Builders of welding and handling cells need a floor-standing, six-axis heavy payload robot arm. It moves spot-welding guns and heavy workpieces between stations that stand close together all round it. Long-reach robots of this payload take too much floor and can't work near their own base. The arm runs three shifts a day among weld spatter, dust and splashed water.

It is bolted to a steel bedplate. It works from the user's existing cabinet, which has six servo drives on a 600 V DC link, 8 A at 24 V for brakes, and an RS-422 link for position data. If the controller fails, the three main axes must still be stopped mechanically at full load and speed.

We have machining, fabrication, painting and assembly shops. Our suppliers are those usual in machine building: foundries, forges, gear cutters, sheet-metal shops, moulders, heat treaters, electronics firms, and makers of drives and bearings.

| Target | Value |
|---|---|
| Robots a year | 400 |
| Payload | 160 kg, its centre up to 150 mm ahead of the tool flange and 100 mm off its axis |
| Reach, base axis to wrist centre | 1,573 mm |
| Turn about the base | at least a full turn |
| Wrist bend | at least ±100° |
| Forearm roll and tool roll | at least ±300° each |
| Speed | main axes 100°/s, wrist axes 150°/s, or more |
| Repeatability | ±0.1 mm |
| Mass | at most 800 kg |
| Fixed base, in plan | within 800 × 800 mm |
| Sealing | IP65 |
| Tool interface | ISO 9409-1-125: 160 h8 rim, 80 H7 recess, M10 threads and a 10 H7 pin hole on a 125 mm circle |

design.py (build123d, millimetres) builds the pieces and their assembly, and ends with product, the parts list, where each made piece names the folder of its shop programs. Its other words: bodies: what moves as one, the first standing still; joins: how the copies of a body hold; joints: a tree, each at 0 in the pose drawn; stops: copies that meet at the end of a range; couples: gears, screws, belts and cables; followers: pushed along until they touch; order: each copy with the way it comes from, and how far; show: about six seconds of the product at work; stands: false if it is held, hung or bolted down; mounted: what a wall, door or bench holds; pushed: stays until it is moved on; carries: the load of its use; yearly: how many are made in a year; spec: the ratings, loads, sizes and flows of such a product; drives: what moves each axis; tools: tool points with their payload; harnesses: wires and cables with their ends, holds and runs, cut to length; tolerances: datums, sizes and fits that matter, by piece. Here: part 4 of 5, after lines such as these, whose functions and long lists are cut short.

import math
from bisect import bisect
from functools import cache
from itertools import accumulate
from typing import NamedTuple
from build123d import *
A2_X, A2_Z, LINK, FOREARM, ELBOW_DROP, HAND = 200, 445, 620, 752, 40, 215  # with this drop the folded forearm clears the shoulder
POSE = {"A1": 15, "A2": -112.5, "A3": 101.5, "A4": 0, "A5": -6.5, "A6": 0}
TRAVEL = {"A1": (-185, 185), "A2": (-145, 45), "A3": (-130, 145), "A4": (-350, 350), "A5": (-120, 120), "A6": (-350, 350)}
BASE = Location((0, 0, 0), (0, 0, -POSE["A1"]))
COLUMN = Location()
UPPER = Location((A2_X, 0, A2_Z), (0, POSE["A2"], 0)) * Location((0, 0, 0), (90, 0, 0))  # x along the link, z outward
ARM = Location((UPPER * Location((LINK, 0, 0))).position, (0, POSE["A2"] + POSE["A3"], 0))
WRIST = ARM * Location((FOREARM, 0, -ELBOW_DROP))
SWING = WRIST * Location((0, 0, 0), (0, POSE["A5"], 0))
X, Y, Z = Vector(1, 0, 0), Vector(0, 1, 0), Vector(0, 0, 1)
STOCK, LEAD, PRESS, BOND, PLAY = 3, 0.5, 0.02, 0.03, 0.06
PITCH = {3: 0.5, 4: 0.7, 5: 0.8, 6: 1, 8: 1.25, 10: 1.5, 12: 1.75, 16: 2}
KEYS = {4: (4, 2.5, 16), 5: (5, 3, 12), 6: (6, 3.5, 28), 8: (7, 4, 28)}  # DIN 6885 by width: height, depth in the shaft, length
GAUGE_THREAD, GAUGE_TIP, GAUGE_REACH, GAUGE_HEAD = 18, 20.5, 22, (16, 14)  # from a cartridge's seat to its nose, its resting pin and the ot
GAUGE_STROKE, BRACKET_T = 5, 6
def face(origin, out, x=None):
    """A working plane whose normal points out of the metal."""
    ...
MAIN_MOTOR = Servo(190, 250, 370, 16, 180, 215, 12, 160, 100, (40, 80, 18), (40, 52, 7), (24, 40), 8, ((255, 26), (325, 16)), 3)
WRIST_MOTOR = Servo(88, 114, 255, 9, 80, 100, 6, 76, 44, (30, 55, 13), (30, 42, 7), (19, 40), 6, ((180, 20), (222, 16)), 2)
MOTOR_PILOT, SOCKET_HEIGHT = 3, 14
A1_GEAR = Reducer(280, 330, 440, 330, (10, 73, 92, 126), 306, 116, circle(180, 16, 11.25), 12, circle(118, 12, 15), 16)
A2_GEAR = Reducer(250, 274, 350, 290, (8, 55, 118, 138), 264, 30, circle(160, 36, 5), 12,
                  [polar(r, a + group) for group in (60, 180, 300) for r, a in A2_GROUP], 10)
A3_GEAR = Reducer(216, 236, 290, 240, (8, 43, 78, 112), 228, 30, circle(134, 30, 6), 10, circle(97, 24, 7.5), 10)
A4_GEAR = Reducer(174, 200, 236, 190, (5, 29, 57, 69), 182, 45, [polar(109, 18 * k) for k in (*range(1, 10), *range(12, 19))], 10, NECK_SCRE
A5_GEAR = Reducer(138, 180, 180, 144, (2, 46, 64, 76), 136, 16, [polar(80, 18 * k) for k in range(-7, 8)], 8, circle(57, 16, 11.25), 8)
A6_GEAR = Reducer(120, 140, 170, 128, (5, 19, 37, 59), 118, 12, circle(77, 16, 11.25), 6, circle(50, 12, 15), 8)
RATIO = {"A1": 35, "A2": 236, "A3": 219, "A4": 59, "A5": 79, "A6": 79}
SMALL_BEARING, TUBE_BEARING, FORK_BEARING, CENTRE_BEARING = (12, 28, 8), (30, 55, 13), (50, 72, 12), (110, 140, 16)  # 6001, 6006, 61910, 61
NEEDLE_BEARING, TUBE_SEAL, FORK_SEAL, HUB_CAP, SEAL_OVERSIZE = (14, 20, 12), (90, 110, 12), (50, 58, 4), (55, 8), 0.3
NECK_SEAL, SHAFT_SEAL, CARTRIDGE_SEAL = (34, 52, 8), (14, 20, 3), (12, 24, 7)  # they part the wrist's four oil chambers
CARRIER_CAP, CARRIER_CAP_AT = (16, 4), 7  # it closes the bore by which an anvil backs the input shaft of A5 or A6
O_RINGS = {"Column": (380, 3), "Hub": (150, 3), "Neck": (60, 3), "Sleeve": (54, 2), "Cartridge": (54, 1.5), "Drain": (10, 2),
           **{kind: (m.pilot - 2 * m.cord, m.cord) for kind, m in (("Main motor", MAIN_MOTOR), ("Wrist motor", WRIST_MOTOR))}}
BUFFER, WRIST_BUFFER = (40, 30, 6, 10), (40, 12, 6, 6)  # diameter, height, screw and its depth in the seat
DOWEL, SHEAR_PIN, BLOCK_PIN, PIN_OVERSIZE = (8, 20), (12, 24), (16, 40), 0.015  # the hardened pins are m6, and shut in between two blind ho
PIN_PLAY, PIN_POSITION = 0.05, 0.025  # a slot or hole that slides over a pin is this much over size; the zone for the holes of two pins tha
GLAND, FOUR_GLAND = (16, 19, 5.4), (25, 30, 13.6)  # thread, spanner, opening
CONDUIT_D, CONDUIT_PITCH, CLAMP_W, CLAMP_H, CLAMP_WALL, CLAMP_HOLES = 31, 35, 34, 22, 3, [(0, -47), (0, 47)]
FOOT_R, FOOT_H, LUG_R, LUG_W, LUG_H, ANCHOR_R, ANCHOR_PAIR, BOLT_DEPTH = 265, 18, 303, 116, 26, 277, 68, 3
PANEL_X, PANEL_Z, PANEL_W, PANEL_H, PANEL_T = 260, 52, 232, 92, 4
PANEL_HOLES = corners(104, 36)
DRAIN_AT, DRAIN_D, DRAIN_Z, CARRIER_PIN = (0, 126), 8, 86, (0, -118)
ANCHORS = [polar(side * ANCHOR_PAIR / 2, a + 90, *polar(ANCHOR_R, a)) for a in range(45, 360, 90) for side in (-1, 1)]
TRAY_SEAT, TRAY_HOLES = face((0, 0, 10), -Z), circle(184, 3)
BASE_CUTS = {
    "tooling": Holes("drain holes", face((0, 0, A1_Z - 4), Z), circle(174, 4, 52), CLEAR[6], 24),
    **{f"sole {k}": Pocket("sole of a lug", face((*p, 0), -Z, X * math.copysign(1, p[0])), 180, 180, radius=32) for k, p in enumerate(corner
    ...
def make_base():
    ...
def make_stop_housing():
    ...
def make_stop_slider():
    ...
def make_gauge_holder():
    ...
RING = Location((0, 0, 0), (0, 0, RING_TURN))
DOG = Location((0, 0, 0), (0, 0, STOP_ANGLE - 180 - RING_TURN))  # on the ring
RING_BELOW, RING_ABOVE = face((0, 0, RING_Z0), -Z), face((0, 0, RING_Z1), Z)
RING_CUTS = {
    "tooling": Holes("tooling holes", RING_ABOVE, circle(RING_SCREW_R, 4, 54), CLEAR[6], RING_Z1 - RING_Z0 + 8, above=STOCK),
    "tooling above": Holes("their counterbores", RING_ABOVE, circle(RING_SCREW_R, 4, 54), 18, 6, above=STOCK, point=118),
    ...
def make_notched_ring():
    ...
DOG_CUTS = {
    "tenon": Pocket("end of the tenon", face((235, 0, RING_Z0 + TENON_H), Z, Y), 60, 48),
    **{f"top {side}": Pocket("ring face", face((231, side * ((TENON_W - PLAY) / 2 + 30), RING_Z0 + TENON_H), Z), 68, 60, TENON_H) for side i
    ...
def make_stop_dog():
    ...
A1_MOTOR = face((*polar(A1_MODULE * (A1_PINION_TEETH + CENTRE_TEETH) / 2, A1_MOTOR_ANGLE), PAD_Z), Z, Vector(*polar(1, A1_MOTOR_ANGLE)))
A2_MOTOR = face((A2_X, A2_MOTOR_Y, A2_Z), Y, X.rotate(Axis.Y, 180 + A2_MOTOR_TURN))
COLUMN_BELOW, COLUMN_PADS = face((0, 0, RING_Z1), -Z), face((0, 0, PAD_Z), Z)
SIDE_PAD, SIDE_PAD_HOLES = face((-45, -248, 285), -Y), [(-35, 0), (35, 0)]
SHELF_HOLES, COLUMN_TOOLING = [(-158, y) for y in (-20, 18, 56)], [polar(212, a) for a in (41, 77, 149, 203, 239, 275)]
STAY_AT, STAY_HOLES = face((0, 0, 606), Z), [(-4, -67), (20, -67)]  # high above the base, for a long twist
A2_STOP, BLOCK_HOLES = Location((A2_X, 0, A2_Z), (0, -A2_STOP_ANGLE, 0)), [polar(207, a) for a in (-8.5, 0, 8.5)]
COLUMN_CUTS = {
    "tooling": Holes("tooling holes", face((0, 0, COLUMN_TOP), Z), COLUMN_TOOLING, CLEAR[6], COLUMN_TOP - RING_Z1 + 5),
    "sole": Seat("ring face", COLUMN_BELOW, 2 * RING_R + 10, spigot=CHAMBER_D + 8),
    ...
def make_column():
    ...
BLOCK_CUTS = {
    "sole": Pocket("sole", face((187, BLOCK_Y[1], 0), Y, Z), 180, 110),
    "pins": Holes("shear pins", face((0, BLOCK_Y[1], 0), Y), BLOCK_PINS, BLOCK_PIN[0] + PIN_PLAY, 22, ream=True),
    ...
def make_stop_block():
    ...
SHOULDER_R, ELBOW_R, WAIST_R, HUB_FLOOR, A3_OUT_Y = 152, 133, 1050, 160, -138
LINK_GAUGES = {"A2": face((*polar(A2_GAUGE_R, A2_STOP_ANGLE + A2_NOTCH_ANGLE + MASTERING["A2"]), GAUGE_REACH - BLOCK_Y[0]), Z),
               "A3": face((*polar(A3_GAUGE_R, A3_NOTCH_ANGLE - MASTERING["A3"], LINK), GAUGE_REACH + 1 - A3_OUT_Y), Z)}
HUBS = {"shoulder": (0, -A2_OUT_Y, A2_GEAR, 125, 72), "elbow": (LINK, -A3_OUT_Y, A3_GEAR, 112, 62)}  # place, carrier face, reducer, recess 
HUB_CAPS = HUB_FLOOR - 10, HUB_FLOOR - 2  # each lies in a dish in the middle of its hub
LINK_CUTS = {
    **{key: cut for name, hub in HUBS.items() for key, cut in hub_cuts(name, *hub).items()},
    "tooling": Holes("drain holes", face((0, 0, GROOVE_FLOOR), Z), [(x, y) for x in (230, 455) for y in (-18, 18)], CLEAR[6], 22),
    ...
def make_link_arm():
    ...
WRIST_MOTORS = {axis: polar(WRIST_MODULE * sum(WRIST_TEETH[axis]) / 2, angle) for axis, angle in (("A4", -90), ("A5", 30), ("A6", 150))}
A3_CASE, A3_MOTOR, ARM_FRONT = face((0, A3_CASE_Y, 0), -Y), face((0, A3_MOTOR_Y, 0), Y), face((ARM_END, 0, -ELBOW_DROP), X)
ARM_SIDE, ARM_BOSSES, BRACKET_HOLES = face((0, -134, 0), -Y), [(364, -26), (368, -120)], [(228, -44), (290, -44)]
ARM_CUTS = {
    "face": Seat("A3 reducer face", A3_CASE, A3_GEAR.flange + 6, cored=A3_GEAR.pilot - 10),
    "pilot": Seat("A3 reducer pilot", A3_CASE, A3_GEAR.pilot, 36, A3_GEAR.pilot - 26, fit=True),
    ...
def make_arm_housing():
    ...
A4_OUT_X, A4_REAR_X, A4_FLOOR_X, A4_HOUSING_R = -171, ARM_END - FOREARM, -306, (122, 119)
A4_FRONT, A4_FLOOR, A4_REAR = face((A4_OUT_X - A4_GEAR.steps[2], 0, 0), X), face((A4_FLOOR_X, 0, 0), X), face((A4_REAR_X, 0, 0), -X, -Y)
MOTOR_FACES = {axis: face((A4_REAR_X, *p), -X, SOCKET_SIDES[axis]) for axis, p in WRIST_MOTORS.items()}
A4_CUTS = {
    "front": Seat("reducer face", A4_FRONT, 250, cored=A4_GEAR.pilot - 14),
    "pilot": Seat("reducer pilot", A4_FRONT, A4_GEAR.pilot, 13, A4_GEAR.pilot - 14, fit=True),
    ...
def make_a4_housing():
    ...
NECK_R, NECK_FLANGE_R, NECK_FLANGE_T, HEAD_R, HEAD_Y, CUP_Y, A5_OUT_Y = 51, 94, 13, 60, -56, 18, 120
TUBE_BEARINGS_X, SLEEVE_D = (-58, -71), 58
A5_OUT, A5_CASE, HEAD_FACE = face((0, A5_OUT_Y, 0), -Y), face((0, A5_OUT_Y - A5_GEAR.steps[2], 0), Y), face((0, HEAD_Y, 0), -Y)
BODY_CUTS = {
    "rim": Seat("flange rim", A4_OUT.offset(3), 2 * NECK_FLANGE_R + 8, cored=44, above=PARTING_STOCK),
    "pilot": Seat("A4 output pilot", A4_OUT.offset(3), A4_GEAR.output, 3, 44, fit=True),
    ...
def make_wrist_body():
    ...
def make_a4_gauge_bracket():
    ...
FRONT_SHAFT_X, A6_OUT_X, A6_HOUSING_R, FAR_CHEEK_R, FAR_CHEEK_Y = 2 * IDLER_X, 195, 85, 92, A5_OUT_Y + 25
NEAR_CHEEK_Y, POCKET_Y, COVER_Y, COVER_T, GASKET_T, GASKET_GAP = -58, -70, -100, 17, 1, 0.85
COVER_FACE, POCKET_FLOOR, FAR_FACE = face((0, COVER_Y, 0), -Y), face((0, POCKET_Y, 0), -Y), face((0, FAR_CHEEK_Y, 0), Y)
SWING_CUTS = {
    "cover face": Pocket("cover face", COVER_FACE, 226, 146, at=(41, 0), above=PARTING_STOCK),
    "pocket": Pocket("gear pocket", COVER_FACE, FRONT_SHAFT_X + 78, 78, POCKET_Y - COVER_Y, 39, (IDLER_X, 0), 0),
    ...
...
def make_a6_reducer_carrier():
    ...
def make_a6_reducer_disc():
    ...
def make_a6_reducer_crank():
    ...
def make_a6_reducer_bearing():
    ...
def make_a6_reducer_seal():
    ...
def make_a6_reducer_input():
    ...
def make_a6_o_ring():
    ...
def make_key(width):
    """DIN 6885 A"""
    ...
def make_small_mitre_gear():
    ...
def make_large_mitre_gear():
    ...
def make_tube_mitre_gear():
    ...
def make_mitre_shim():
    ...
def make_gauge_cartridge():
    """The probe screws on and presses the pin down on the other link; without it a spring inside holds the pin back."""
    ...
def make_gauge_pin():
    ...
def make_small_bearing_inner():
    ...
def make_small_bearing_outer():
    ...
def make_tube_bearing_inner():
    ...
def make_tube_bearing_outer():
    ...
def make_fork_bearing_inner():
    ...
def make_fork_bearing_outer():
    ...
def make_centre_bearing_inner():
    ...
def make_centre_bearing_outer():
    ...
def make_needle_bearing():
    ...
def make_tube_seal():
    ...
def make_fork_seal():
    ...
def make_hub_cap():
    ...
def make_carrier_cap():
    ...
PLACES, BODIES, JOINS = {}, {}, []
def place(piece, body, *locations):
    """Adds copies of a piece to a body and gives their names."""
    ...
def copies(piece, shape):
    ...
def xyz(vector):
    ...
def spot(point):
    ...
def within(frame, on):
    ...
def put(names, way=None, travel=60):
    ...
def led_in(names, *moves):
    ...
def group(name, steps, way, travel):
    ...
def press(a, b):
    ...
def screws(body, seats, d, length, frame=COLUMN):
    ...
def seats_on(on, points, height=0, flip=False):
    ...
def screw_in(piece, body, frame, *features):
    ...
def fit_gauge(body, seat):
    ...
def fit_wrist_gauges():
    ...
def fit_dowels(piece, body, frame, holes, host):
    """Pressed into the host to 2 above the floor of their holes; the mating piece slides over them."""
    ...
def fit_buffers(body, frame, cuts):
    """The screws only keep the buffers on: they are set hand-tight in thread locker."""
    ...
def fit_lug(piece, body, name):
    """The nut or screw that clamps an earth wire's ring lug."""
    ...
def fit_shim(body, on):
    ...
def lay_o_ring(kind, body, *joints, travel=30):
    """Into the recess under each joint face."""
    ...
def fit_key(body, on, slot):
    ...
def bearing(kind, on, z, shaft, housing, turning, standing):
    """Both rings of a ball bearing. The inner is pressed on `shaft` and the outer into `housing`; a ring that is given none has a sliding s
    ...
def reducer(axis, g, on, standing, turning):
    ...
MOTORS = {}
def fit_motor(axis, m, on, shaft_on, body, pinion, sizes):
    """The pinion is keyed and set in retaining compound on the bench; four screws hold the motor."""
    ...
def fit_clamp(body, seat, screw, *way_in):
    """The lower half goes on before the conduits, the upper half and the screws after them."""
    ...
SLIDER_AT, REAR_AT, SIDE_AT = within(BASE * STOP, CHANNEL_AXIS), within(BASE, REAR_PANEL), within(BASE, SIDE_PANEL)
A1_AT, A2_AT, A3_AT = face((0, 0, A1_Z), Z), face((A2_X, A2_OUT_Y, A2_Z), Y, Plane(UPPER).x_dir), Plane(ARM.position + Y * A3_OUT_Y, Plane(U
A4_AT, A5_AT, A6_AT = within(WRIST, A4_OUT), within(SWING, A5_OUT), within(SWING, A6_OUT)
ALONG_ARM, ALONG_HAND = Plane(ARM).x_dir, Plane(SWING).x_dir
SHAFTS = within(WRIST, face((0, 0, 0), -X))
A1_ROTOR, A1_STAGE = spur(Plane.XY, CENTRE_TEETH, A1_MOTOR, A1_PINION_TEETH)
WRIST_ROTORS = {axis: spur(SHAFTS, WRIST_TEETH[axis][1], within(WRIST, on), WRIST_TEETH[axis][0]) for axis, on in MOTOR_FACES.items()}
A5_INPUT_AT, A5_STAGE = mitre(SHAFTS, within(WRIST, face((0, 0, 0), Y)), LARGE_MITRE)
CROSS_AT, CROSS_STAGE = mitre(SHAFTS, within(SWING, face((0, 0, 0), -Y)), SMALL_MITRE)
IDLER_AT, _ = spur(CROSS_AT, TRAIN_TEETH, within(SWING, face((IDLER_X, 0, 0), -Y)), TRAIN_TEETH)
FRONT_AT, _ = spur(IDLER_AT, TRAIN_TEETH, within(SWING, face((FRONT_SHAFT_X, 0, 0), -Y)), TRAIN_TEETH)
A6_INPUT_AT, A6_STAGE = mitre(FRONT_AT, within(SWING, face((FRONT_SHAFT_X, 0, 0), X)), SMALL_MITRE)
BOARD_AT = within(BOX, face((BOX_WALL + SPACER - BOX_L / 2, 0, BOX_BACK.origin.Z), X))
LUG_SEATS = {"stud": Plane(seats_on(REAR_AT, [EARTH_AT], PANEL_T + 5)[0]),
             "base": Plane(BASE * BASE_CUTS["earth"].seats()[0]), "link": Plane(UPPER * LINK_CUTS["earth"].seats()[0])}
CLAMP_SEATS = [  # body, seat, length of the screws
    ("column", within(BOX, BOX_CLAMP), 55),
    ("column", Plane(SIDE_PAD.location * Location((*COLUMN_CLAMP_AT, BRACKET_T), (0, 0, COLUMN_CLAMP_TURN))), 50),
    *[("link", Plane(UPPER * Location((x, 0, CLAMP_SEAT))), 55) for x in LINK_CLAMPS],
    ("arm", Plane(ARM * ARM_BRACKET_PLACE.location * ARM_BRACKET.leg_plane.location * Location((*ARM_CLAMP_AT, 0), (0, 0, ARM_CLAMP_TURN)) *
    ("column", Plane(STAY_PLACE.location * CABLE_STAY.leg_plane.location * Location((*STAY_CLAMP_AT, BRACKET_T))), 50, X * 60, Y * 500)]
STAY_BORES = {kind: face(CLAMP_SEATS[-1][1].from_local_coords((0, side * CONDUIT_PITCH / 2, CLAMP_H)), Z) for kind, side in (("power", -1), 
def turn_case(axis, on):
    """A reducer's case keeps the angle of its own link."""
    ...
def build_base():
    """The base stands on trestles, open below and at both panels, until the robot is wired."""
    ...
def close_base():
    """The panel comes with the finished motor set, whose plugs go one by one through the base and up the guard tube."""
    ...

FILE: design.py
def finish_base():
    """The floor bolts come last, on site: they are started by hand and tightened from above, two of them through the stop housing."""
    tray = within(BASE, TRAY_SEAT)
    return [put(place("Cable tray", "base", tray), -Z, 30), screws("base", seats_on(tray, TRAY_HOLES, CABLE_TRAY.thickness), 6, 14),
            fit_lug("Earth nut", "base", "stud"), fit_lug("Earth screw", "base", "base"), *screw_in("Oil plug", "base", BASE, BASE_CUTS["drain"]),
            put(place("Blank panel", "base", SIDE_AT), SIDE_AT.z_dir), screws("base", seats_on(SIDE_AT, PANEL_HOLES, PANEL_T), 6, 14),
            *(led_in(place("Floor bolt", "base", seat), Z * 65, seat.position - Z * LUG_H) for seat in seats_on(Plane(BASE), ANCHORS, LUG_H))]


def build_a1():
    carrier, dog = within(BASE, A1_AT), RING * DOG
    guard = carrier.offset(-GASKET_GAP)
    unit, gear = reducer("A1", A1_GEAR, carrier, "column", "base"), place("A1 reducer input", "A1 input", COLUMN)
    case, notched, column = turn_case("A1", within(RING, A1_AT)), place("Notched ring", "column", RING), place("Column", "column", COLUMN)
    unit += place("A1 reducer input bearing", "base", Plane.XY.offset(CENTRE_JOURNALS[0]))
    top = [put(column), put(press(place("Tube seal", "column", COLUMN_CUTS["seal"].on.offset(-2)), column), -Z, 70)]
    pin = press(place("Shear pin", "base", *seats_on(carrier, [CARRIER_PIN], -SHEAR_PIN[1] / 2)), ["A1 reducer carrier-1"])
    bench = [put(unit + gear), put(pin, -Z, 20), put(bearing("Centre", Plane.XY, CENTRE_JOURNALS[1], gear, None, "A1 input", "column"), Z, 30),
             put(notched, Z, 100), screws("column", seats_on(case, A1_GEAR.case_holes, A1_GEAR.steps[1], True), 12, 40),
             fit_dowels("Shear pin", "column", RING, RING_CUTS["column pin"], notched), lay_o_ring("Column", "column", RING_ABOVE, travel=50),
             *group("column", top, Z, 60), screws("column", RING_CUTS["column"], 12, 35, RING), screws("column", RING_CUTS["scoop"], 10, 25, RING),
             put(place("Stop dog", "column", dog), -Z, 30), screws("column", DOG_CUTS["screws"], 12, 30, dog),
             put(place("Tube gasket", "base", carrier.offset(-(GASKET_T + GASKET_GAP) / 2)), -Z, 20),
             put(place("Guard tube", "base", guard), -Z, 240), screws("base", GUARD_TUBE.cuts["screws"], 6, 16, guard.location)]
    return [*group("turntable", bench, Z, 150), screws("base", BASE_CUTS["carrier"], 16, 50, BASE),
            *fit_motor("A1", MAIN_MOTOR, A1_MOTOR, A1_ROTOR, "column", "A1 pinion", A1_PINION),
            *screw_in("Oil plug", "column", COLUMN, COLUMN_CUTS["A1 level"], COLUMN_CUTS["A1 oil"], COLUMN_CUTS["A2 oil"])]


def build_box():
    spacers, probe = seats_on(BOARD_AT, BOARD_HOLES, -SPACER), Plane(BOX * BOX_CUTS["probe"].seats()[0])
    board = [put(place("Resolver board", "column", BOARD_AT)), put(place("Board spacer", "column", *spacers), -X, 20), screws("column", seats_on(BOARD_AT, BOARD_HOLES, BOARD_T), 3, 6)]
    bench = [put(place("Resolver box", "column", BOX)), {"group": "board", "steps": board}, led_in(["@board"], X * 30, Z * 180), *screw_in("Sealing screw", "column", BOX, BOX_CUTS["board"]),
             *(step for piece, cut in (("Four cable gland", "upper gland"), ("Cable gland", "lower glands"), ("Cable gland", "far gland"), ("Data socket", "probe"))
               for step in screw_in(piece, "column", BOX, BOX_CUTS[cut])),
             put(place("Socket cap", "column", probe.offset(DATA_MOUTH)), probe.z_dir, 16),
             put(place("Box shelf", "column", COLUMN_PADS), -Z, 20), screws("column", seats_on(COLUMN_PADS, BOX_SCREWS, flip=True), 6, 16)]
    return [put(place("Cable stay", "column", STAY_PLACE), Z, 30), screws("column", seats_on(STAY_AT, STAY_HOLES, CABLE_STAY.thickness), 8, 20),
            *group("resolver box", bench, -X, 120), screws("column", seats_on(COLUMN_PADS, SHELF_HOLES, SHELF_T), 8, 20),
            put(place("Column bracket", "column", SIDE_PAD), -Y, 30), put(place("Bracket bolt", "column", *seats_on(SIDE_PAD, SIDE_PAD_HOLES, BRACKET_T)), -Y, 20)]


def build_a2():
    unit, case = reducer("A2", A2_GEAR, A2_AT, "column", "link"), turn_case("A2", face(A2_AT.origin, Y))
    link = place("Link arm", "link", UPPER)
    caps = [press(place("Hub cap", "link", UPPER * Location((x, 0, z))), link)[0] for x, z in zip((0, LINK), HUB_CAPS)]
    stop = [put(place("Stop block", "column", A2_STOP)), *fit_buffers("column", A2_STOP, BLOCK_CUTS)]
    return [led_in(unit, -Y * 21, Vector(400, 0, 70)),
            screws("column", seats_on(case, A2_GEAR.case_holes, A2_GEAR.steps[1], True), 12, 80),
            *fit_motor("A2", MAIN_MOTOR, A2_MOTOR, A2_MOTOR, "column", "A2 reducer input", A2_INPUT),
            fit_dowels("Block pin", "column", COLUMN, COLUMN_CUTS["block pins"], ["Column-1"]), *group("A2 stop", stop, -Y, 60), screws("column", BLOCK_CUTS["screws"], 16, 45, A2_STOP),
            {"group": "link arm", "steps": [put(link), lay_o_ring("Hub", "link", *(within(UPPER, LINK_CUTS[f"{hub} seal"].on) for hub in HUBS))]},
            led_in(["@link arm"], -Y * 44, Z * 330), screws("link", LINK_CUTS["shoulder"], 10, 45, UPPER),
            screws("link", LINK_CUTS["jacks"].seats()[:1], 10, 25, UPPER), put(caps, -Y, 30)]


def build_a3():
    unit, case = reducer("A3", A3_GEAR, A3_AT, "arm", "link"), turn_case("A3", within(ARM, face((0, A3_OUT_Y, 0), Y)))
    arm, motor = place("Arm housing", "arm", ARM), within(ARM, A3_MOTOR)
    bench = [put(arm), put(unit, -Y, 140), screws("arm", seats_on(case, A3_GEAR.case_holes, A3_GEAR.steps[1], True), 10, 55),
             *fit_motor("A3", MAIN_MOTOR, motor, motor, "arm", "A3 reducer input", A3_INPUT), fit_dowels("Dowel", "arm", ARM, ARM_CUTS["dowels"], arm),
             *screw_in("Oil plug", "arm", ARM, ARM_CUTS["drain"], ARM_CUTS["filler"]), *fit_buffers("arm", ARM, ARM_CUTS)]
    return [*group("forearm", bench, Y, 120), screws("link", LINK_CUTS["elbow"], 10, 40, UPPER), *(fit_gauge("link", UPPER * on.location) for on in LINK_GAUGES.values())]


def build_cartridge(body, on, x):
    """A cross shaft with its seal, two bearings, mitre gear and spur gear."""
    seat = within(SWING, face((x, 0, 0), -Y))
    sleeve, shaft = place("Bearing cartridge", "swing", seat), place("Cross shaft", body, on)
    inner_bearing, outer_bearing = (bearing("Small", on, z, shaft, None, body, "swing") for z in (MITRE_SHOULDER, CARTRIDGE_END - SMALL_BEARING[2]))
    bench = [put(sleeve), put(press(place("Cartridge seal", "swing", seat.offset(CARTRIDGE_SEAL_AT)), sleeve), -Y, 20),
             *group(f"{body} with bearing", [put(shaft), put(outer_bearing, -Y, 40)], -Y, 80), put(inner_bearing, Y, 40),
             fit_shim(body, on), *(fit_key(body, on, slot) for slot in CROSS_SHAFT.cuts.values()),
             put(press(place("Small mitre gear", body, on), shaft), Y, 20), put(press(place("Train gear", body, on), shaft), -Y, 30)]
    return [lay_o_ring("Cartridge", "swing", seat.offset(-POCKET_Y), travel=50), *group(body, bench, -Y, 110), screws("swing", CARTRIDGE.cuts["screws"], 5, 14, seat.location)]


def build_wrist_reducer(axis, g, on, standing, turning, input_on, sizes, gear):
    """While the gear is pressed on, an anvil backs the input shaft through the carrier."""
    body = f"{axis} input"
    shaft = place(f"{axis} reducer input", body, input_on)
    shim = [fit_shim(body, input_on)] if gear == "Small mitre gear" else []
    cap = [] if g is A4_GEAR else [put(press(place("Carrier cap", turning, on.offset(CARRIER_CAP_AT)), [f"{axis} reducer carrier-1"]), -on.z_dir, 15)]
    return group(f"{axis} reducer", [put(reducer(axis, g, on, standing, turning) + shaft), *shim, fit_key(body, input_on, sizes.cuts["key"]),
                                     put(press(place(gear, body, input_on), shaft), on.z_dir, 25), *cap], on.z_dir * (1 if axis == "A4" else -1), 180)


def build_wrist():
    back, wrist = -ALONG_ARM, place("Wrist body", "wrist", WRIST)
    hollow, shaft, housing = place("A5 tube", "A5 tube", SHAFTS), place("A6 shaft", "A6 shaft", SHAFTS), place("A4 housing", "arm", WRIST)
    needles = [press(place("Needle bearing", "A5 tube", SHAFTS.offset(z)), hollow) for z in (A5_TUBE.start, A5_TUBE.end - NEEDLE_BEARING[2])]
    sleeve = place("Neck sleeve", "wrist", SHAFTS)
    neck = [put(sleeve), put(press(place("Neck seal", "wrist", SHAFTS.offset(NECK_SLEEVE.end - LEAD)), sleeve), back, 20),
            put(place("Sleeve O ring", "wrist", SHAFTS.offset(sum(NECK_SLEEVE.groove[1:]) / 2)), back, 20)]
    drive_tube = [*neck, put(hollow, back, 230), put(press(place("Shaft seal", "A5 tube", SHAFTS.offset(SHAFT_SEAL_AT)), hollow), back, 20),
                  put(needles[0], ALONG_ARM, 20), put(needles[1], back, 20),
                  *(put(bearing("Tube", SHAFTS, -x, hollow, None, "A5 tube", "wrist"), ALONG_ARM, 70) for x in TUBE_BEARINGS_X[::-1]),
                  put(place("Mitre spacer", "A5 tube", SHAFTS), ALONG_ARM, 40), fit_key("A5 tube", SHAFTS, A5_TUBE.cuts["mitre"])]
    steps = [put(wrist), put(press(place("Fork seal", "wrist", within(WRIST, BODY_CUTS["fork seal"].on)), wrist), -Y, 30),
             put(bearing("Fork", within(WRIST, HEAD_FACE), -FORK_BEARING[2], None, wrist, "swing", "wrist"), -Y, 20),
             *screw_in("Wrist buffer", "wrist", WRIST, BODY_CUTS["buffer 0"], BODY_CUTS["buffer 1"]),
             *group("A5 tube", drive_tube, back, 170), led_in(press(place("Tube mitre gear", "A5 tube", SHAFTS), hollow), ALONG_ARM * 22, Y * 120),
             put(shaft, back, 300), led_in(fit_shim("A6 shaft", SHAFTS)["put"], ALONG_ARM * 22, Y * 120),
             led_in(fit_key("A6 shaft", SHAFTS, A6_SHAFT.cuts["mitre"])["put"], Y * 4.5, ALONG_ARM * 22, Y * 120), fit_key("A6 shaft", SHAFTS, A6_SHAFT.cuts["gear"]),
             led_in(press(place("Small mitre gear", "A6 shaft", SHAFTS), shaft), ALONG_ARM * 22, Y * 120),
             lay_o_ring("Neck", "wrist", A4_AT, travel=170), *build_wrist_reducer("A4", A4_GEAR, A4_AT, "arm", "wrist", SHAFTS, A4_INPUT, "A4 wheel"),
             screws("wrist", seats_on(A4_AT, A4_GEAR.output_holes, -NECK_FLANGE_T, True), 8, 25), fit_key("A5 tube", SHAFTS, A5_TUBE.cuts["gear"]),
             put(press(place("A5 wheel", "A5 tube", SHAFTS), hollow), back), put(press(place("A6 wheel", "A6 shaft", SHAFTS), shaft), back, 40),
             put(place("Bearing retainer", "arm", within(WRIST, A4_FLOOR)), back, 30), put(bearing("Small", SHAFTS, -A4_FLOOR_X, shaft, None, "A6 shaft", "arm"), back, 20),
             {"put": place("Circlip", "A6 shaft", SHAFTS.offset(CIRCLIP_AT)), "in_place": "opened"},
             put(housing, back, 110), screws("arm", seats_on(A4_AT, A4_GEAR.case_holes, A4_GEAR.steps[1], True), 10, 45),
             screws("arm", A4_CUTS["retainer"], 4, 25, WRIST)]  # the retainer is turned to its holes through a pinion's passage
    for axis, on in MOTOR_FACES.items():  # each motor goes in by itself, its pinion turned into mesh with the brake open
        steps += fit_motor(axis, WRIST_MOTOR, within(WRIST, on), WRIST_ROTORS[axis][0], "arm", f"{axis} pinion", {"A4": A4_PINION, "A5": A5_PINION, "A6": A6_PINION}[axis])
    steps += screw_in("Oil plug", "arm", WRIST, A4_CUTS["level"], A4_CUTS["filler"], A4_CUTS["drain"]) + screw_in("Oil plug", "wrist", WRIST, BODY_CUTS["oil 0"], BODY_CUTS["oil 1"])
    # The long screws are reached through the reducer's flange
    return [*group("wrist", steps, ALONG_ARM, 280), {**screws("arm", A4_CUTS["through"], 8, 80, WRIST), "travel": 160}]


def build_hand():
    """It is built on the wrist body once all the screws round A4 are tight."""
    steps = [*build_wrist_reducer("A5", A5_GEAR, A5_AT, "wrist", "swing", A5_INPUT_AT, A5_INPUT, "Large mitre gear"), screws("wrist", BODY_CUTS["case"], 8, 50, WRIST)]
    turn_case("A5", within(WRIST, A5_OUT))
    swing, pin, idler = place("Swing housing", "swing", SWING), place("Idler pin", "swing", IDLER_AT), place("Idler gear", "idler", IDLER_AT)
    far, cover, flange = within(SWING, FAR_FACE), within(SWING, COVER_FACE.offset(GASKET_GAP)), within(SWING, face((A6_OUT_X, 0, 0), X))
    lower, upper = (bearing("Small", IDLER_AT, z, pin, idler, "swing", "idler") for z in IDLER_BEARINGS)
    steps += [put(swing, ALONG_HAND, 220), put(place("A5 cover", "swing", far), Y, 40), *build_cartridge("cross shaft", CROSS_AT, 0),
              screws("swing", A5_COVER.cuts["screws"], 8, 45, far.location),  # tightened once both cheeks are centred
              *build_cartridge("front shaft", FRONT_AT, FRONT_SHAFT_X),
              *group("idler", [put(press(pin, swing)), *(put(next_on, -Y, 30) for next_on in (lower, idler, upper))], -Y, 60), fit_dowels("Dowel", "swing", SWING, SWING_CUTS["dowels"], swing),
              put(place("Cover gasket", "swing", cover.offset(-(GASKET_T + GASKET_GAP) / 2)), -Y, 20), put(place("Gear cover", "swing", cover), -Y, 30),
              screws("swing", COVER_CUTS["screws"], 6, 20, cover.location), *screw_in("Oil plug", "swing", cover.location, COVER_CUTS["oil"]),
              *build_wrist_reducer("A6", A6_GEAR, A6_AT, "swing", "flange", A6_INPUT_AT, A6_INPUT, "Small mitre gear"),
              screws("swing", seats_on(A6_AT, A6_GEAR.case_holes, A6_GEAR.steps[1], True), 6, 30),
              put(place("Tool flange", "flange", flange), ALONG_HAND, 30), screws("flange", TOOL_FLANGE.cuts["screws"], 8, 25, flange.location)]
    return steps + screw_in("Oil plug", "swing", SWING, SWING_CUTS["oil 0"], SWING_CUTS["oil 1"]) + fit_wrist_gauges()

def dress():
    lid = within(BOX, BOX_TOP.offset(GASKET_GAP))
    lower_halves, upper_halves, clamp_screws = zip(*(fit_clamp(*seat) for seat in CLAMP_SEATS))
    return [put(place("Arm bracket", "arm", within(ARM, ARM_BRACKET_PLACE)), -Y, 100),
            put(place("Bracket bolt", "arm", *seats_on(within(ARM, ARM_SIDE), BRACKET_HOLES, BRACKET_T)), -Y, 20),
            *lower_halves, *(put(place(bush, "column", STAY_BORES[kind]), X, 40) for bush, kind in (("Harness bush", "power"), ("Cable bush", "data"))),
            *close_base(), fit_lug("Earth screw", "link", "link"), *upper_halves, *clamp_screws,
            put(place("Lid gasket", "column", lid.offset(-(GASKET_T + GASKET_GAP) / 2)), Z, 20), put(place("Box lid", "column", lid), Z, 20),
            screws("column", seats_on(lid, LID_HOLES, LID_T), 5, 16)]


BODIES["base"] = []
ORDER = build_base() + build_a1() + build_a2() + build_box() + build_a3() + build_wrist() + build_hand() + dress() + finish_base()

# ---------------------------------------------------------------- wiring
# The cabinet is left out. Its rails and drivers, and the way to each load:
#   600 V DC link, six servo drives: A1 to A3 13 to 18 A (42 A peak, 1.5 N m/A) on 2.5 and 4 mm2, A4 to A6 5.4 A (13 A peak) on 0.75 mm2, by motor socket and motor set
#   24 V brake supply, 8 A: 1.2 A for each main brake and 0.6 A for each wrist brake, on a pair in each motor's cable; the stop button drops drives and brakes
#   24 V logic supply, 0.5 A, and RS-422: data socket, data cable, resolver board; its 5 V and 3.3 V feed resolvers, winding sensors and probe
#   Protection: the drives and the brake supply are fused in the cabinet, the logic supply on the board
#   Earth: the cabinet's conductor comes to the stud; from there a strap bonds the base, and a core of the motor set the link arm;
#     each motor's own core bonds it and, through its bare flange, the column or forearm
#   Screens: each is earthed all round, in its EMC gland and in the shell of its motor plug
PHASES = {"A1": ("2.5", 13, "M23"), "A2": ("4", 18, "M23"), "A3": ("2.5", 14, "M23"), **dict.fromkeys(WRIST_MOTORS, ("0.75", 5.4, "M17"))}  # mm2, amps at rated torque, plug
FREE = {  # cut lengths of the runs, by their far end
    "power": {"stay": 1250, "A1": 550, "A2": 470, "box": 430, "column": 340, "shoulder": 467, "link": 280, "earth": 115, "elbow": 570, "A3": 395, "A4": 470, "A5": 270, "A6": 350},
    "resolver": {"box": 350, "column": 365, "shoulder": 446, "link": 280, "elbow": 590, "A1": 480, "A2": 510, "A3": 490, "A4": 490, "A5": 285, "A6": 340,
                 "board A1": 105, "board A2": 110, "board A3": 100, "board A4": 100, "board A5": 100, "board A6": 100},
    "data": {"board": 100, "stay": 420, "socket": 910},
    "probe": {"socket": 80},
    "strap": {"base": 130}}
ARM_AXES, CORE_COLOURS = ("A3", "A4", "A5", "A6"), ("white", "brown", "green", "yellow", "grey", "pink", "blue", "red")
BASE_LOOP = [(-90, 70, 40), (10, 145, 30), (125, 115, 30), (170, 10, 30), (125, -80, 30), (35, -65, 40), (-10, -5, 130), (-5, 0, 400)]
FOREARM_WAYS = {  # from the clamp on the forearm to each motor
    "power": {"A3": [(235, 30, 102), (165, 130, 35)], "A4": [(285, 90, 80), (265, 160, 10), (240, 160, -80)], "A5": [(265, 70, 95), (238, 110, 70)], "A6": [(258, 10, 125), (256, 80, 120), (236, 70, 64)]},
    "resolver": {"A3": [(200, 90, 110), (160, 220, 55)], "A4": [(215, 90, 100), (200, 165, 30), (190, 160, -80)], "A5": [(215, 60, 98), (194, 104, 65)], "A6": [(200, 20, 125), (186, 80, 110), (188, 60, 66)]}}


def on_arm(*points):
    return [Plane(ARM).from_local_coords(p) for p in points]


def hold(at, along, **by):
    return {**by, "at": spot(at), "along": xyz(along)}


def run(kind, start, end, points=(), cover=None):
    via = [start, FREE[kind][end], *map(spot, points), end]
    return {"via": via, "cover": cover} if cover else via


def motor_plug(axis, kind):
    """A4's plugs, which point through the arm's window, and the resolver plugs of A2 and A3 are straight; the others are angled."""
    motor, power = MOTORS[axis], kind == "power"
    m, on = motor["sizes"], motor["on"]
    plug = {"on": motor["housing" if power else "cap"], "by": f"{PHASES[axis][2]} 6" if power else "M12 8", "keyed": f"label {axis} and branch length",
            "at": spot(on.from_local_coords((m.side / 2 + SOCKET_HEIGHT, 0, m.sockets[not power][0]))), "out": xyz(on.x_dir)}
    leaves = {"A1": on.y_dir, "A4": None, "A5": Plane(ARM).z_dir, "A6": Y}.get(axis, -on.z_dir if power else None)
    return {**plug, "exit": xyz(leaves)} if leaves else plug


def board_plug(name):
    return {"board": "Resolver board-1", "ref": f"J{list(BOARD_PLUGS).index(name) + 1}", "keyed": f"label {name}", "fitted_in_place": True}


def panel_socket(piece, by, at, depth, **rating):
    return {"on": "Connector panel-1", "drawn": piece, "by": by, "at": spot(REAR_AT.from_local_coords((*at, PANEL_T - depth))), "out": xyz(-REAR_AT.z_dir), **rating}


def ring_lug(name, on, d, out):
    return {"on": on, "by": f"ring M{d}", "at": spot(LUG_SEATS[name].origin), "out": xyz(out.normalized()), "row": xyz(LUG_SEATS[name].z_dir)}


def gland_hold(gland):
    piece, _, number = gland.rpartition("-")
    on = Plane(PLACES[piece][int(number) - 1])
    return hold(on.offset(8).origin, on.z_dir, by=gland)


def conduit(kind, side):
    """The holds and runs from the box up the link arm to the four motors on the forearm."""
    names = ("box", "column", "shoulder", "link", "elbow")
    holds = {name: hold(seat.from_local_coords((0, side * CONDUIT_PITCH / 2, CLAMP_H)), seat.x_dir, by=f"Clamp half-{2 * k + 1}") for k, (name, (_, seat, _)) in enumerate(zip(names, CLAMP_SEATS))}
    ways = ([(-245 - 16 * side, -140, 385 + 14 * side), (-180 - 6 * side, -240, 378 + 20 * side)],
            [(110 - 6 * side, -290, 372 + 20 * side), (178 - 20 * side, -290, 470 + 4 * side)],
            [(-32 - 20 * side, -288, 1040), (50 - 6 * side, -245, 1140 + 19 * side)])
    runs = [run(kind, a, b, way, "conduit 23") for a, b, way in zip(names, names[1:], (*ways[:2], (), ways[2]))]
    return holds, [*runs, *(run(kind, "elbow", axis, on_arm(*way)) for axis, way in FOREARM_WAYS[kind].items())]


def motor_set():
    """One sheathed, screened cable for each motor. The set is made and tested with its socket and plugs on, and only split clamps hold it.

    A1 twists it between the stay and the socket, over the guard tube and a loop on the tray; the loop also lets the panel be drawn off.
    """
    holds, runs = conduit("power", -1)
    cables = []
    for k, (axis, motor) in enumerate(MOTORS.items()):
        (size, amps, _), brake = PHASES[axis], 1.2 if motor["sizes"] is MAIN_MOTOR else 0.6
        cores = (("U", "black", amps), ("V", "brown", amps), ("PE", "green-yellow", 0), ("BRAKE+", "red 0.5 mm2", brake), ("BRAKE-", "blue 0.5 mm2", brake), ("W", "grey", amps))
        cables.append({"kind": f"6x{size} ETFE screened robot cable 1000 V", "from": "socket", "to": axis,
                       "cores": [[f"{axis}_{core}", str(len(cores) * k + pin), str(pin), colour, load] for pin, (core, colour, load) in enumerate(cores, 1)]})
    return {"name": "Motor set", "after": "@connector panel", "cables": cables, "wires": [["PE", "socket.37", "earth.1", "4 mm2 flex 600 V green-yellow", 0]],
            "ends": {"socket": panel_socket("Motor socket-1", "heavy-duty 37", MOTOR_SOCKET_AT, MOTOR_SHELL, amps=40),  # the wrist's and brakes' contacts bear 16 A
                     "earth": ring_lug("link", "Link arm-1", 6, Plane(UPPER).x_dir), **{axis: motor_plug(axis, "power") for axis in MOTORS}},
            "holds": {**holds, "stay": hold(STAY_BORES["power"].origin, Z, by="Harness bush-1")},
            "runs": [run("power", "socket", "stay", BASE_LOOP, "braid"),
                     run("power", "stay", "A1", [(-70, 5, 745), (-170, 35, 680), (-225, 150, 600), (-205, 228, 570)]), run("power", "stay", "A2", [(35, 20, 745), (95, 70, 690), (85, 160, 605)]),
                     run("power", "stay", "box", [(-60, -45, 735), (-175, -88, 620)], "grey sleeve"), run("power", "link", "earth"), *runs]}


def earth_strap():
    return {"name": "Earth strap", "after": "@connector panel", "runs": [run("strap", "stud", "base", [REAR_AT.from_local_coords(p) for p in ((30, 40, 24), (50, 54, 30))])], "wires": [["PE", "stud.1", "base.1", "6 mm2 flex green-yellow", 0]],
            "ends": {"stud": ring_lug("stud", "Earth stud-1", 8, Z * 0.6 - REAR_AT.x_dir), "base": ring_lug("base", "Base-1", 6, REAR_AT.z_dir - REAR_AT.x_dir * 0.2)}}


def signal_cable(start, end, nets):
    return {"kind": "8x0.14 screened twisted-pair robot cable", "from": start, "to": end, "cores": [[net, str(pin), str(pin), colour, 0.1] for pin, (net, colour) in enumerate(zip(nets, CORE_COLOURS), 1)]}


def resolver_set(name, axes, gland, holds, runs):
    return {"name": name, "after": "Clamp half-9", "holds": {"gland": gland_hold(gland), **holds},
            "ends": {**{f"board {axis}": board_plug(axis) for axis in axes}, **{axis: motor_plug(axis, "resolver") for axis in axes}},
            "runs": [*(run("resolver", "gland", f"board {axis}") for axis in axes), *runs],
            "cables": [signal_cable(f"board {axis}", axis, [core.format(axis) for core in RESOLVER_CORES]) for axis in axes]}


def signal_sets():
    holds, runs = conduit("resolver", 1)
    probe = Plane(PLACES["Data socket"][0]).offset(-14)
    return [
        resolver_set("Forearm resolvers", ARM_AXES, "Four cable gland-1", holds, [run("resolver", "gland", "box", [(-120, -25, 545), (-165, -70, 595), (-230, -85, 565)], "grey sleeve"), *runs]),
        resolver_set("A2 resolver", ["A2"], "Cable gland-3", {}, [run("resolver", "gland", "A2", [(-200, 250, 490), (-60, 370, 570)])]),
        resolver_set("A1 resolver", ["A1"], "Cable gland-2", {}, [run("resolver", "gland", "A1", [(-135, 0, 520), (-165, 55, 615), (-222, 150, 637), (-200, 222, 637)])]),
        {"name": "Data cable", "after": "@connector panel", "cables": [signal_cable("board", "socket", ("+24V", "GND", "TX+", "TX-", "RX+", "RX-"))],
         "ends": {"board": board_plug("data"), "socket": panel_socket("Socket shell-1", "M23 9", DATA_SOCKET_AT, DATA_SHELL)},
         "holds": {"gland": gland_hold("Cable gland-1"), "stay": hold(STAY_BORES["data"].origin, Z, by="Cable bush-1")},
         "runs": [run("data", "gland", "board"), run("data", "gland", "stay", [(-115, -35, 500), (-115, -40, 640), (-70, -35, 705)]),
                  run("data", "stay", "socket", [(-14, -28, 450), (-14, -20, 200), (-10, -25, 60), (-70, -45, 25), (-150, -35, 30)])]},
        {"name": "Probe lead", "after": "Clamp half-9", "runs": [run("probe", "board", "socket", (), "twisted")],
         "ends": {"board": board_plug("probe"), "socket": {"on": "Data socket-1", "by": "solder", "at": spot(probe.origin), "out": xyz(-probe.z_dir), "row": xyz(Z), "pitch": 3}},
         "wires": [[net, f"board.{pin}", f"socket.{pin}", f"AWG24 {colour}", 0.05] for pin, (net, colour) in enumerate(zip(("+5V", "GND", "PROBE_A", "PROBE_B"), CORE_COLOURS), 1)]}]


HARNESSES = [motor_set(), earth_strap(), *signal_sets()]

# ---------------------------------------------------------------- list of pieces
ORANGE, BLACK, STEEL, DARK = "#f58220 paint", "black paint", "steel", "blackened steel"
GEAR_STEEL, SHAFT_STEEL = "case-hardening steel 16MnCr5", "alloy steel 42CrMo4"
GAUGE = f"mastering gauge cartridge M8 with sprung feeler pin, {GAUGE_STROKE} mm stroke"


def made(material, finish, *names):
    return {name: {"folder": name.lower().replace(" ", "_"), "material": material, "finish": finish} for name in names}


def bought(what, grams, finish=STEEL, material="steel", threads=()):
    return {key: value for key, value in dict(bought=what, grams=grams, finish=finish, material=material, threads=threads).items() if value}


def thread(male, d, z0, z1, at=(0, 0), pitch=0):
    return {"male": male, "d": d, "pitch": pitch or PITCH[d], "from": [*at, z0], "to": [*at, z1]}


def motor_pieces(kind, what, grams):
    parts = (("housing", BLACK), ("cap", BLACK), ("stator", "copper"), ("rotor", STEEL), ("bearing", STEEL), ("brake", DARK), ("resolver", "brass"), ("seal", "black rubber"))
    return {f"{kind} motor {part}": bought(what, g, finish, "rubber FKM" if part == "seal" else "steel") for (part, finish), g in zip(parts, grams)}


def reducer_pieces(axis, g, what, finish, grams):
    threads = {"carrier": [thread(False, g.output_screw, 0, g.layout[0] - 1, p) for p in g.output_holes] + [thread(False, 6, 0, 14, p) for p in GUARD_HOLES if g is A1_GEAR],
               "case": [thread(False, g.case_screw, g.steps[2], g.steps[1] - 6, p) for p in g.case_holes if g is A5_GEAR]}
    what = f"{what} cycloidal reducer {RATIO[axis]}:1 for {axis}, with main bearings and seals"
    parts = (("case", finish), ("carrier", DARK), ("disc", STEEL), ("crank", STEEL), ("bearing", "chrome"), ("seal", "black rubber"), ("input", STEEL), ("input bearing", "chrome"))
    return {**{f"{axis} reducer {part}": bought(what, mass, look, "rubber NBR" if part == "seal" else "steel", threads.get(part)) for (part, look), mass in zip(parts, grams)},
            f"{axis} O ring": bought(what, 4, "black rubber", "rubber NBR")}


PIECES = {
    **made("ductile iron", BLACK, "Base", "Stop housing"),
    **made("ductile iron", ORANGE, "Gauge holder", "Stop block", "Notched ring", "Column", "Link arm", "Wrist body"),
    **made("aluminium A356", ORANGE, "Arm housing", "A4 housing", "Swing housing", "Gear cover"),
    **made("aluminium A356", BLACK, "Resolver box"),
    **made("steel C45", ORANGE, "A5 cover"),
    **made(GEAR_STEEL, STEEL, "A1 pinion", "A4 pinion", "A5 pinion", "A6 pinion", "A4 wheel", "A5 wheel", "A6 wheel", "Train gear", "Idler gear", "A6 shaft"),
    **made(SHAFT_STEEL, STEEL, "Idler pin", "Cross shaft", "A5 tube", "Stop slider"),
    **made(SHAFT_STEEL, DARK, "Tool flange"),
    **made(SHAFT_STEEL, ORANGE, "Stop dog"),
    **made("steel C45", STEEL, "Bearing cartridge", "Mitre spacer", "Neck sleeve"),
    **made("mild steel S235", STEEL, "Bearing retainer"),
    **made("acetal (POM)", "black plastic", "Buffer"),
    **made("aluminium 6061-T6", "black anodised aluminium", "Guard tube"),
    **made("mild steel S235", BLACK, "Connector panel", "Blank panel", "Box lid", "Box shelf", "Arm bracket", "Stop lid"),
    **made("mild steel S235", "zinc steel", "Stop pad", "Column bracket", "Cable stay", "Cable tray", "A4 gauge bracket", "A6 gauge bracket"),
    **made("rubber NBR", "black rubber", "Lid gasket", "Cover gasket", "Tube gasket"),
    **made("PA6-GF30", "#3a3a3a plastic", "Clamp half"),
    **made("FR4", "green", "Resolver board"),
    **motor_pieces("Main", "AC servo motor 5.5 kW 400 V, 27 N m at stall, 4600 rpm at most, resolver, 36 N m brake 24 V, FKM shaft seal", (4600, 900, 9800, 7400, 370, 2900, 300, 14)),
    **motor_pieces("Wrist", "AC servo motor 2.2 kW 400 V, 6.8 N m at stall, 5000 rpm at most, resolver, 9 N m brake 24 V, FKM shaft seal", (1200, 300, 2200, 1600, 80, 800, 150, 11)),
    **reducer_pieces("A1", A1_GEAR, "hollow 3100 N m", ORANGE, (19000, 27000, 6200, 1300, 2400, 120, 8000, 500)),
    **reducer_pieces("A2", A2_GEAR, "5400 N m", ORANGE, (27000, 19500, 10000, 1400, 1600, 100, 550)),
    **reducer_pieces("A3", A3_GEAR, "3700 N m", ORANGE, (10000, 13000, 5500, 850, 1100, 80, 400)),
    **reducer_pieces("A4", A4_GEAR, "hollow 1000 N m", ORANGE, (4800, 5300, 1300, 270, 600, 60, 250)),
    **reducer_pieces("A5", A5_GEAR, "900 N m", ORANGE, (5400, 3200, 1350, 170, 260, 40, 190)),
    **reducer_pieces("A6", A6_GEAR, "500 N m", ORANGE, (2400, 2400, 580, 100, 150, 40, 55)),
    **{f"{kind} bearing {part}": bought(what, grams) for kind, what, grams in (
        ("Small", "ball bearing 6001 C3, 12 x 28 x 8", None), ("Tube", "ball bearing 6006 C3, 30 x 55 x 13", 58), ("Fork", "sealed ball bearing 61910-2RS, 50 x 72 x 12", 65),
        ("Centre", "ball bearing 61822 C3, 110 x 140 x 16", 250)) for part in ("inner", "outer")},  # C3 leaves play once the rings are pressed on
    "Needle bearing": bought("drawn cup needle bearing HK 1412", 11),
    "Small mitre gear": bought("hardened mitre gear, module 1.5, 24 teeth, bore 12 with keyway", 70),
    "Mitre shim": bought("shim ring DIN 988 12 x 18 x 1", 1),
    "Tube mitre gear": bought("hardened mitre gear, module 2, 34 teeth, long hub, bore 30 with keyway", 255),
    "Gauge cartridge": bought(GAUGE, 14, "nickel", threads=[thread(True, 8, 0, -GAUGE_THREAD)]),
    "Gauge pin": bought(GAUGE, 2),
    "Large mitre gear": bought("hardened mitre gear, module 2, 34 teeth, bore 30 with keyway", 215),
    **{f"Key {width}": bought(f"parallel key DIN 6885 A {width} x {height} x {length}", round(0.0072 * width * height * length, 1)) for width, (height, _, length) in KEYS.items()},
    "Tube seal": bought("radial shaft seal 90 x 110 x 12", 60, "black rubber", "rubber NBR"),
    "Hub cap": bought("rubber-coated sealing cap 55 x 8", 25, ORANGE, "rubber NBR"),
    "Carrier cap": bought("rubber-coated sealing cap 16 x 4", 2, "black rubber", "rubber NBR"),
    **{f"{kind} seal": bought("radial shaft seal {} x {} x {}".format(*sizes), grams, "black rubber", "rubber NBR")
       for kind, sizes, grams in (("Fork", FORK_SEAL, 5), ("Neck", NECK_SEAL, 16), ("Shaft", SHAFT_SEAL, 1), ("Cartridge", CARTRIDGE_SEAL, 4))},
    **{f"{kind} O ring": {"bought": f"ORING {bore}x{cord}"} for kind, (bore, cord) in O_RINGS.items()},
    "Oil plug": bought("screw plug DIN 908 M14x1.5 with seal", 17, "brass", threads=[thread(True, 14, 0, -10, pitch=1.5)]),
    "Wrist buffer": bought("polyurethane buffer 40 x 12, 90 Shore A, with M6 stud", 28, "#c8641c plastic", "TPU", [thread(True, WRIST_BUFFER[2], 0, -WRIST_BUFFER[3])]),
    "Shear pin": bought("hardened dowel pin ISO 8734 12 m6 x 24", 21),
    "Block pin": bought("hardened dowel pin ISO 8734 16 m6 x 40", 63),
    "Circlip": bought("circlip DIN 471 12 x 1", 0.6, DARK, "spring steel"),
    "Sealing screw": bought("self-sealing socket screw M3x10", 1, threads=[thread(True, 3, 0, -10)]),
    "Dowel": {"bought": "ISO2338 8x20"},
    "Floor bolt": bought("hexagon bolt M24x65 with conical washer", 370, "zinc steel"),
    "Bracket bolt": {"bought": "ISO4017 M10x20", "finish": "zinc steel"},
    "Motor socket": bought("modular heavy-duty socket, size 24 B, 690 V, 12 poles 40 A, 24 poles 16 A and earth, in a closed panel feed-through housing with multi-hole EMC gland, IP65",
                           620, "grey paint", "aluminium"),
    "Data socket": bought("M23 panel socket, 9 poles", 50, "nickel", "brass", [thread(True, 20, 0, -14, pitch=1), thread(True, DATA_THREAD[0], DATA_MOUTH - DATA_THREAD[1], DATA_MOUTH, pitch=1)]),
    "Socket cap": bought("protective screw cap M23x1 with seal, IP67", 24, "nickel", "brass", [thread(False, DATA_THREAD[0], -DATA_THREAD[1], 0, pitch=1)]),
    "Socket shell": bought("back shell M20x1 with O-ring and EMC gland for cable of 4 to 7 mm, IP67", 40, "nickel", "brass", [thread(False, 20, 0, 14, pitch=1)]),
    "Cable bush": bought("slit rubber clamp insert 31 x 34 for one cable", 30, "black rubber", "rubber NBR"),
    "Harness bush": bought("slit rubber clamp liner 31 x 34", 7, "black rubber", "rubber NBR"),
    "Earth stud": bought("earth stud M8 with sealing collar", 24, "brass", "brass", [thread(True, 8, 0, -24), thread(True, 8, 5, 22)]),
    "Earth washer": bought("toothed lock washer DIN 6798 A 8.4", 1),
    "Earth screw": bought("earthing screw M6x10 with serrated head", 4, "zinc steel", threads=[thread(True, 6, 0, -10)]),
    "Earth nut": {"bought": "ISO4032 M8"},
    **{name: bought(f"cable gland M{d}x1.5, IP68, {what}", grams, "nickel", "brass", [thread(True, d, 0, -8, pitch=1.5)]) for name, d, what, grams in (
        ("Cable gland", GLAND[0], "with EMC spring for the screen", 22), ("Four cable gland", FOUR_GLAND[0], "with four-hole EMC insert for the screens", 55))},
    "Board spacer": bought("hexagon spacer M3 x 12", 2, "brass", "brass", [thread(False, 3, 0, SPACER)]),
    **{name: {"bought": name.replace("Screw", "ISO4762"), "finish": "#a8481a paint" if len(PLACES[name]) > 14 else "zinc steel"} for name in PLACES if name.startswith("Screw")},
}


# ---------------------------------------------------------------- joints and drives
def hinge(name, on, moves, at, axis=None):
    joint = {"name": name, "type": "hinge", "on": on, "moves": moves, "at": spot(at.origin), "axis": [round(v, 8) for v in axis or at.z_dir]}
    return {**joint, "range": [end - POSE[name] for end in TRAVEL[name]]} if name in TRAVEL else joint


def couple(follows, drive, ratio, *between):
    return {"follows": follows, "drive": drive, "ratio": ratio, "between": list(between)}


def geared(follows, axis, sense, part="carrier"):
    return {**couple(follows, axis, sense * RATIO[axis], f"{axis} reducer input-1", f"{axis} reducer {part}-1"), "unit": True}


def drive(axis, rated, peak, speed, **more):
    return {"joint": axis, "by": [MOTORS[axis]["stator"], MOTORS[axis]["rotor"]], "rated": rated, "peak": peak, "speed": speed, "brake": True, **more}


def close_positions(holes):
    return {"features": [{"at": xyz(holes.on.from_local_coords((*p, -holes.depth / 2))), "d": holes.d, "size": "H7", "position": PIN_POSITION} for p in holes.points]}


if __name__ == "__main__":
    assembly = Compound(children=[
        *copies("Base", make_base()),  # Base
        *copies("Stop housing", make_stop_housing()),  # Stop housing
        *copies("Gauge holder", make_gauge_holder()),  # Gauge holder
        *copies("Stop block", make_stop_block()),  # Stop block
        *copies("Notched ring", make_notched_ring()),  # Notched ring
        *copies("Column", make_column()),  # Column
        *copies("Link arm", make_link_arm()),  # Link arm
        *copies("Wrist body", make_wrist_body()),  # Wrist body
        *copies("Arm housing", make_arm_housing()),  # Arm housing
        *copies("A4 housing", make_a4_housing()),  # A4 housing
        *copies("Swing housing", make_swing_housing()),  # Swing housing
        *copies("Gear cover", make_gear_cover()),  # Gear cover
        *copies("Resolver box", make_resolver_box()),  # Resolver box
        *copies("A5 cover", make_a5_cover()),  # A5 cover
        *copies("A1 pinion", make_a1_pinion()),  # A1 pinion
        *copies("A4 pinion", make_a4_pinion()),  # A4 pinion
        *copies("A5 pinion", make_a5_pinion()),  # A5 pinion
        *copies("A6 pinion", make_a6_pinion()),  # A6 pinion
        *copies("A4 wheel", make_a4_wheel()),  # A4 wheel
        *copies("A5 wheel", make_a5_wheel()),  # A5 wheel
        *copies("A6 wheel", make_a6_wheel()),  # A6 wheel
        *copies("Train gear", make_train_gear()),  # Train gear
        *copies("Idler gear", make_idler_gear()),  # Idler gear
        *copies("A6 shaft", make_a6_shaft()),  # A6 shaft
        *copies("Idler pin", make_idler_pin()),  # Idler pin
        *copies("Cross shaft", make_cross_shaft()),  # Cross shaft
        *copies("A5 tube", make_a5_tube()),  # A5 tube
        *copies("Stop slider", make_stop_slider()),  # Stop slider
        *copies("Tool flange", make_tool_flange()),  # Tool flange
        *copies("Stop dog", make_stop_dog()),  # Stop dog
        *copies("Bearing cartridge", make_bearing_cartridge()),  # Bearing cartridge
        *copies("Mitre spacer", make_mitre_spacer()),  # Mitre spacer
        *copies("Neck sleeve", make_neck_sleeve()),  # Neck sleeve
        *copies("Stop pad", make_stop_pad()),  # Stop pad
        *copies("Buffer", make_buffer()),  # Buffer
        *copies("Guard tube", make_guard_tube()),  # Guard tube
        *copies("Connector panel", make_connector_panel()),  # Connector panel
        *copies("Blank panel", make_blank_panel()),  # Blank panel
        *copies("Box lid", make_box_lid()),  # Box lid
        *copies("Box shelf", make_box_shelf()),  # Box shelf
        *copies("Arm bracket", make_arm_bracket()),  # Arm bracket
        *copies("Stop lid", make_stop_lid()),  # Stop lid
        *copies("Column bracket", make_column_bracket()),  # Column bracket
        *copies("Cable stay", make_cable_stay()),  # Cable stay
        *copies("Cable tray", make_cable_tray()),  # Cable tray
        *copies("A4 gauge bracket", make_a4_gauge_bracket()),  # A4 gauge bracket
        *copies("A6 gauge bracket", make_a6_gauge_bracket()),  # A6 gauge bracket
        *copies("Bearing retainer", make_bearing_retainer()),  # Bearing retainer
        *copies("Lid gasket", make_lid_gasket()),  # Lid gasket
        *copies("Cover gasket", make_cover_gasket()),  # Cover gasket
        *copies("Tube gasket", make_tube_gasket()),  # Tube gasket
        *copies("Clamp half", make_clamp_half()),  # Clamp half
        *copies("Resolver board", make_resolver_board()),  # Resolver board
        *copies("Main motor housing", make_main_motor_housing()),  # Main motor housing
        *copies("Main motor cap", make_main_motor_cap()),  # Main motor cap
        *copies("Main motor stator", make_main_motor_stator()),  # Main motor stator
        *copies("Main motor rotor", make_main_motor_rotor()),  # Main motor rotor
        *copies("Main motor bearing", make_main_motor_bearing()),  # Main motor bearing
        *copies("Main motor seal", make_main_motor_seal()),  # Main motor seal
        *copies("Main motor brake", make_main_motor_brake()),  # Main motor brake
        *copies("Main motor resolver", make_main_motor_resolver()),  # Main motor resolver
        *copies("Wrist motor housing", make_wrist_motor_housing()),  # Wrist motor housing
        *copies("Wrist motor cap", make_wrist_motor_cap()),  # Wrist motor cap
        *copies("Wrist motor stator", make_wrist_motor_stator()),  # Wrist motor stator
        *copies("Wrist motor rotor", make_wrist_motor_rotor()),  # Wrist motor rotor
        *copies("Wrist motor bearing", make_wrist_motor_bearing()),  # Wrist motor bearing
        *copies("Wrist motor seal", make_wrist_motor_seal()),  # Wrist motor seal
        *copies("Wrist motor brake", make_wrist_motor_brake()),  # Wrist motor brake
        *copies("Wrist motor resolver", make_wrist_motor_resolver()),  # Wrist motor resolver
        *copies("A1 reducer case", make_a1_reducer_case()),  # A1 reducer case
        *copies("A1 reducer carrier", make_a1_reducer_carrier()),  # A1 reducer carrier
        *copies("A1 reducer disc", make_a1_reducer_disc()),  # A1 reducer disc
        *copies("A1 reducer crank", make_a1_reducer_crank()),  # A1 reducer crank
        *copies("A1 reducer bearing", make_a1_reducer_bearing()),  # A1 reducer bearing
        *copies("A1 reducer seal", make_a1_reducer_seal()),  # A1 reducer seal
        *copies("A1 reducer input", make_a1_reducer_input()),  # A1 reducer input
        *copies("A1 reducer input bearing", make_a1_reducer_input_bearing()),  # A1 reducer input bearing
        *copies("A1 O ring", make_a1_o_ring()),  # A1 O ring
        *copies("A2 reducer case", make_a2_reducer_case()),  # A2 reducer case
        *copies("A2 reducer carrier", make_a2_reducer_carrier()),  # A2 reducer carrier
        *copies("A2 reducer disc", make_a2_reducer_disc()),  # A2 reducer disc
        *copies("A2 reducer crank", make_a2_reducer_crank()),  # A2 reducer crank
        *copies("A2 reducer bearing", make_a2_reducer_bearing()),  # A2 reducer bearing
        *copies("A2 reducer seal", make_a2_reducer_seal()),  # A2 reducer seal
        *copies("A2 reducer input", make_a2_reducer_input()),  # A2 reducer input
        *copies("A2 O ring", make_a2_o_ring()),  # A2 O ring
        *copies("A3 reducer case", make_a3_reducer_case()),  # A3 reducer case
        *copies("A3 reducer carrier", make_a3_reducer_carrier()),  # A3 reducer carrier
        *copies("A3 reducer disc", make_a3_reducer_disc()),  # A3 reducer disc
        *copies("A3 reducer crank", make_a3_reducer_crank()),  # A3 reducer crank
        *copies("A3 reducer bearing", make_a3_reducer_bearing()),  # A3 reducer bearing
        *copies("A3 reducer seal", make_a3_reducer_seal()),  # A3 reducer seal
        *copies("A3 reducer input", make_a3_reducer_input()),  # A3 reducer input
        *copies("A3 O ring", make_a3_o_ring()),  # A3 O ring
        *copies("A4 reducer case", make_a4_reducer_case()),  # A4 reducer case
        *copies("A4 reducer carrier", make_a4_reducer_carrier()),  # A4 reducer carrier
        *copies("A4 reducer disc", make_a4_reducer_disc()),  # A4 reducer disc
        *copies("A4 reducer crank", make_a4_reducer_crank()),  # A4 reducer crank
        *copies("A4 reducer bearing", make_a4_reducer_bearing()),  # A4 reducer bearing
        *copies("A4 reducer seal", make_a4_reducer_seal()),  # A4 reducer seal
        *copies("A4 reducer input", make_a4_reducer_input()),  # A4 reducer input
        *copies("A4 O ring", make_a4_o_ring()),  # A4 O ring
        *copies("A5 reducer case", make_a5_reducer_case()),  # A5 reducer case
        *copies("A5 reducer carrier", make_a5_reducer_carrier()),  # A5 reducer carrier
        *copies("A5 reducer disc", make_a5_reducer_disc()),  # A5 reducer disc
        *copies("A5 reducer crank", make_a5_reducer_crank()),  # A5 reducer crank
        *copies("A5 reducer bearing", make_a5_reducer_bearing()),  # A5 reducer bearing
        *copies("A5 reducer seal", make_a5_reducer_seal()),  # A5 reducer seal
        *copies("A5 reducer input", make_a5_reducer_input()),  # A5 reducer input
        *copies("A5 O ring", make_a5_o_ring()),  # A5 O ring
        *copies("A6 reducer case", make_a6_reducer_case()),  # A6 reducer case
        *copies("A6 reducer carrier", make_a6_reducer_carrier()),  # A6 reducer carrier
        *copies("A6 reducer disc", make_a6_reducer_disc()),  # A6 reducer disc
        *copies("A6 reducer crank", make_a6_reducer_crank()),  # A6 reducer crank
        *copies("A6 reducer bearing", make_a6_reducer_bearing()),  # A6 reducer bearing
        *copies("A6 reducer seal", make_a6_reducer_seal()),  # A6 reducer seal
        *copies("A6 reducer input", make_a6_reducer_input()),  # A6 reducer input
        *copies("A6 O ring", make_a6_o_ring()),  # A6 O ring
        *copies("Small bearing inner", make_small_bearing_inner()),  # Small bearing inner
        *copies("Small bearing outer", make_small_bearing_outer()),  # Small bearing outer
        *copies("Tube bearing inner", make_tube_bearing_inner()),  # Tube bearing inner
        *copies("Tube bearing outer", make_tube_bearing_outer()),  # Tube bearing outer
        *copies("Fork bearing inner", make_fork_bearing_inner()),  # Fork bearing inner
        *copies("Fork bearing outer", make_fork_bearing_outer()),  # Fork bearing outer
        *copies("Centre bearing inner", make_centre_bearing_inner()),  # Centre bearing inner
        *copies("Centre bearing outer", make_centre_bearing_outer()),  # Centre bearing outer
        *copies("Needle bearing", make_needle_bearing()),  # Needle bearing
        *copies("Small mitre gear", make_small_mitre_gear()),  # Small mitre gear
        *copies("Mitre shim", make_mitre_shim()),  # Mitre shim
        *copies("Tube mitre gear", make_tube_mitre_gear()),  # Tube mitre gear
        *copies("Gauge cartridge", make_gauge_cartridge()),  # Gauge cartridge
        *copies("Gauge pin", make_gauge_pin()),  # Gauge pin
        *copies("Large mitre gear", make_large_mitre_gear()),  # Large mitre gear
        *copies("Key 4", make_key(4)),  # Key 4
        *copies("Key 5", make_key(5)),  # Key 5
        *copies("Key 6", make_key(6)),  # Key 6
        *copies("Key 8", make_key(8)),  # Key 8
        *copies("Tube seal", make_tube_seal()),  # Tube seal
        *copies("Hub cap", make_hub_cap()),  # Hub cap
        *copies("Carrier cap", make_carrier_cap()),  # Carrier cap
        *copies("Fork seal", make_fork_seal()),  # Fork seal
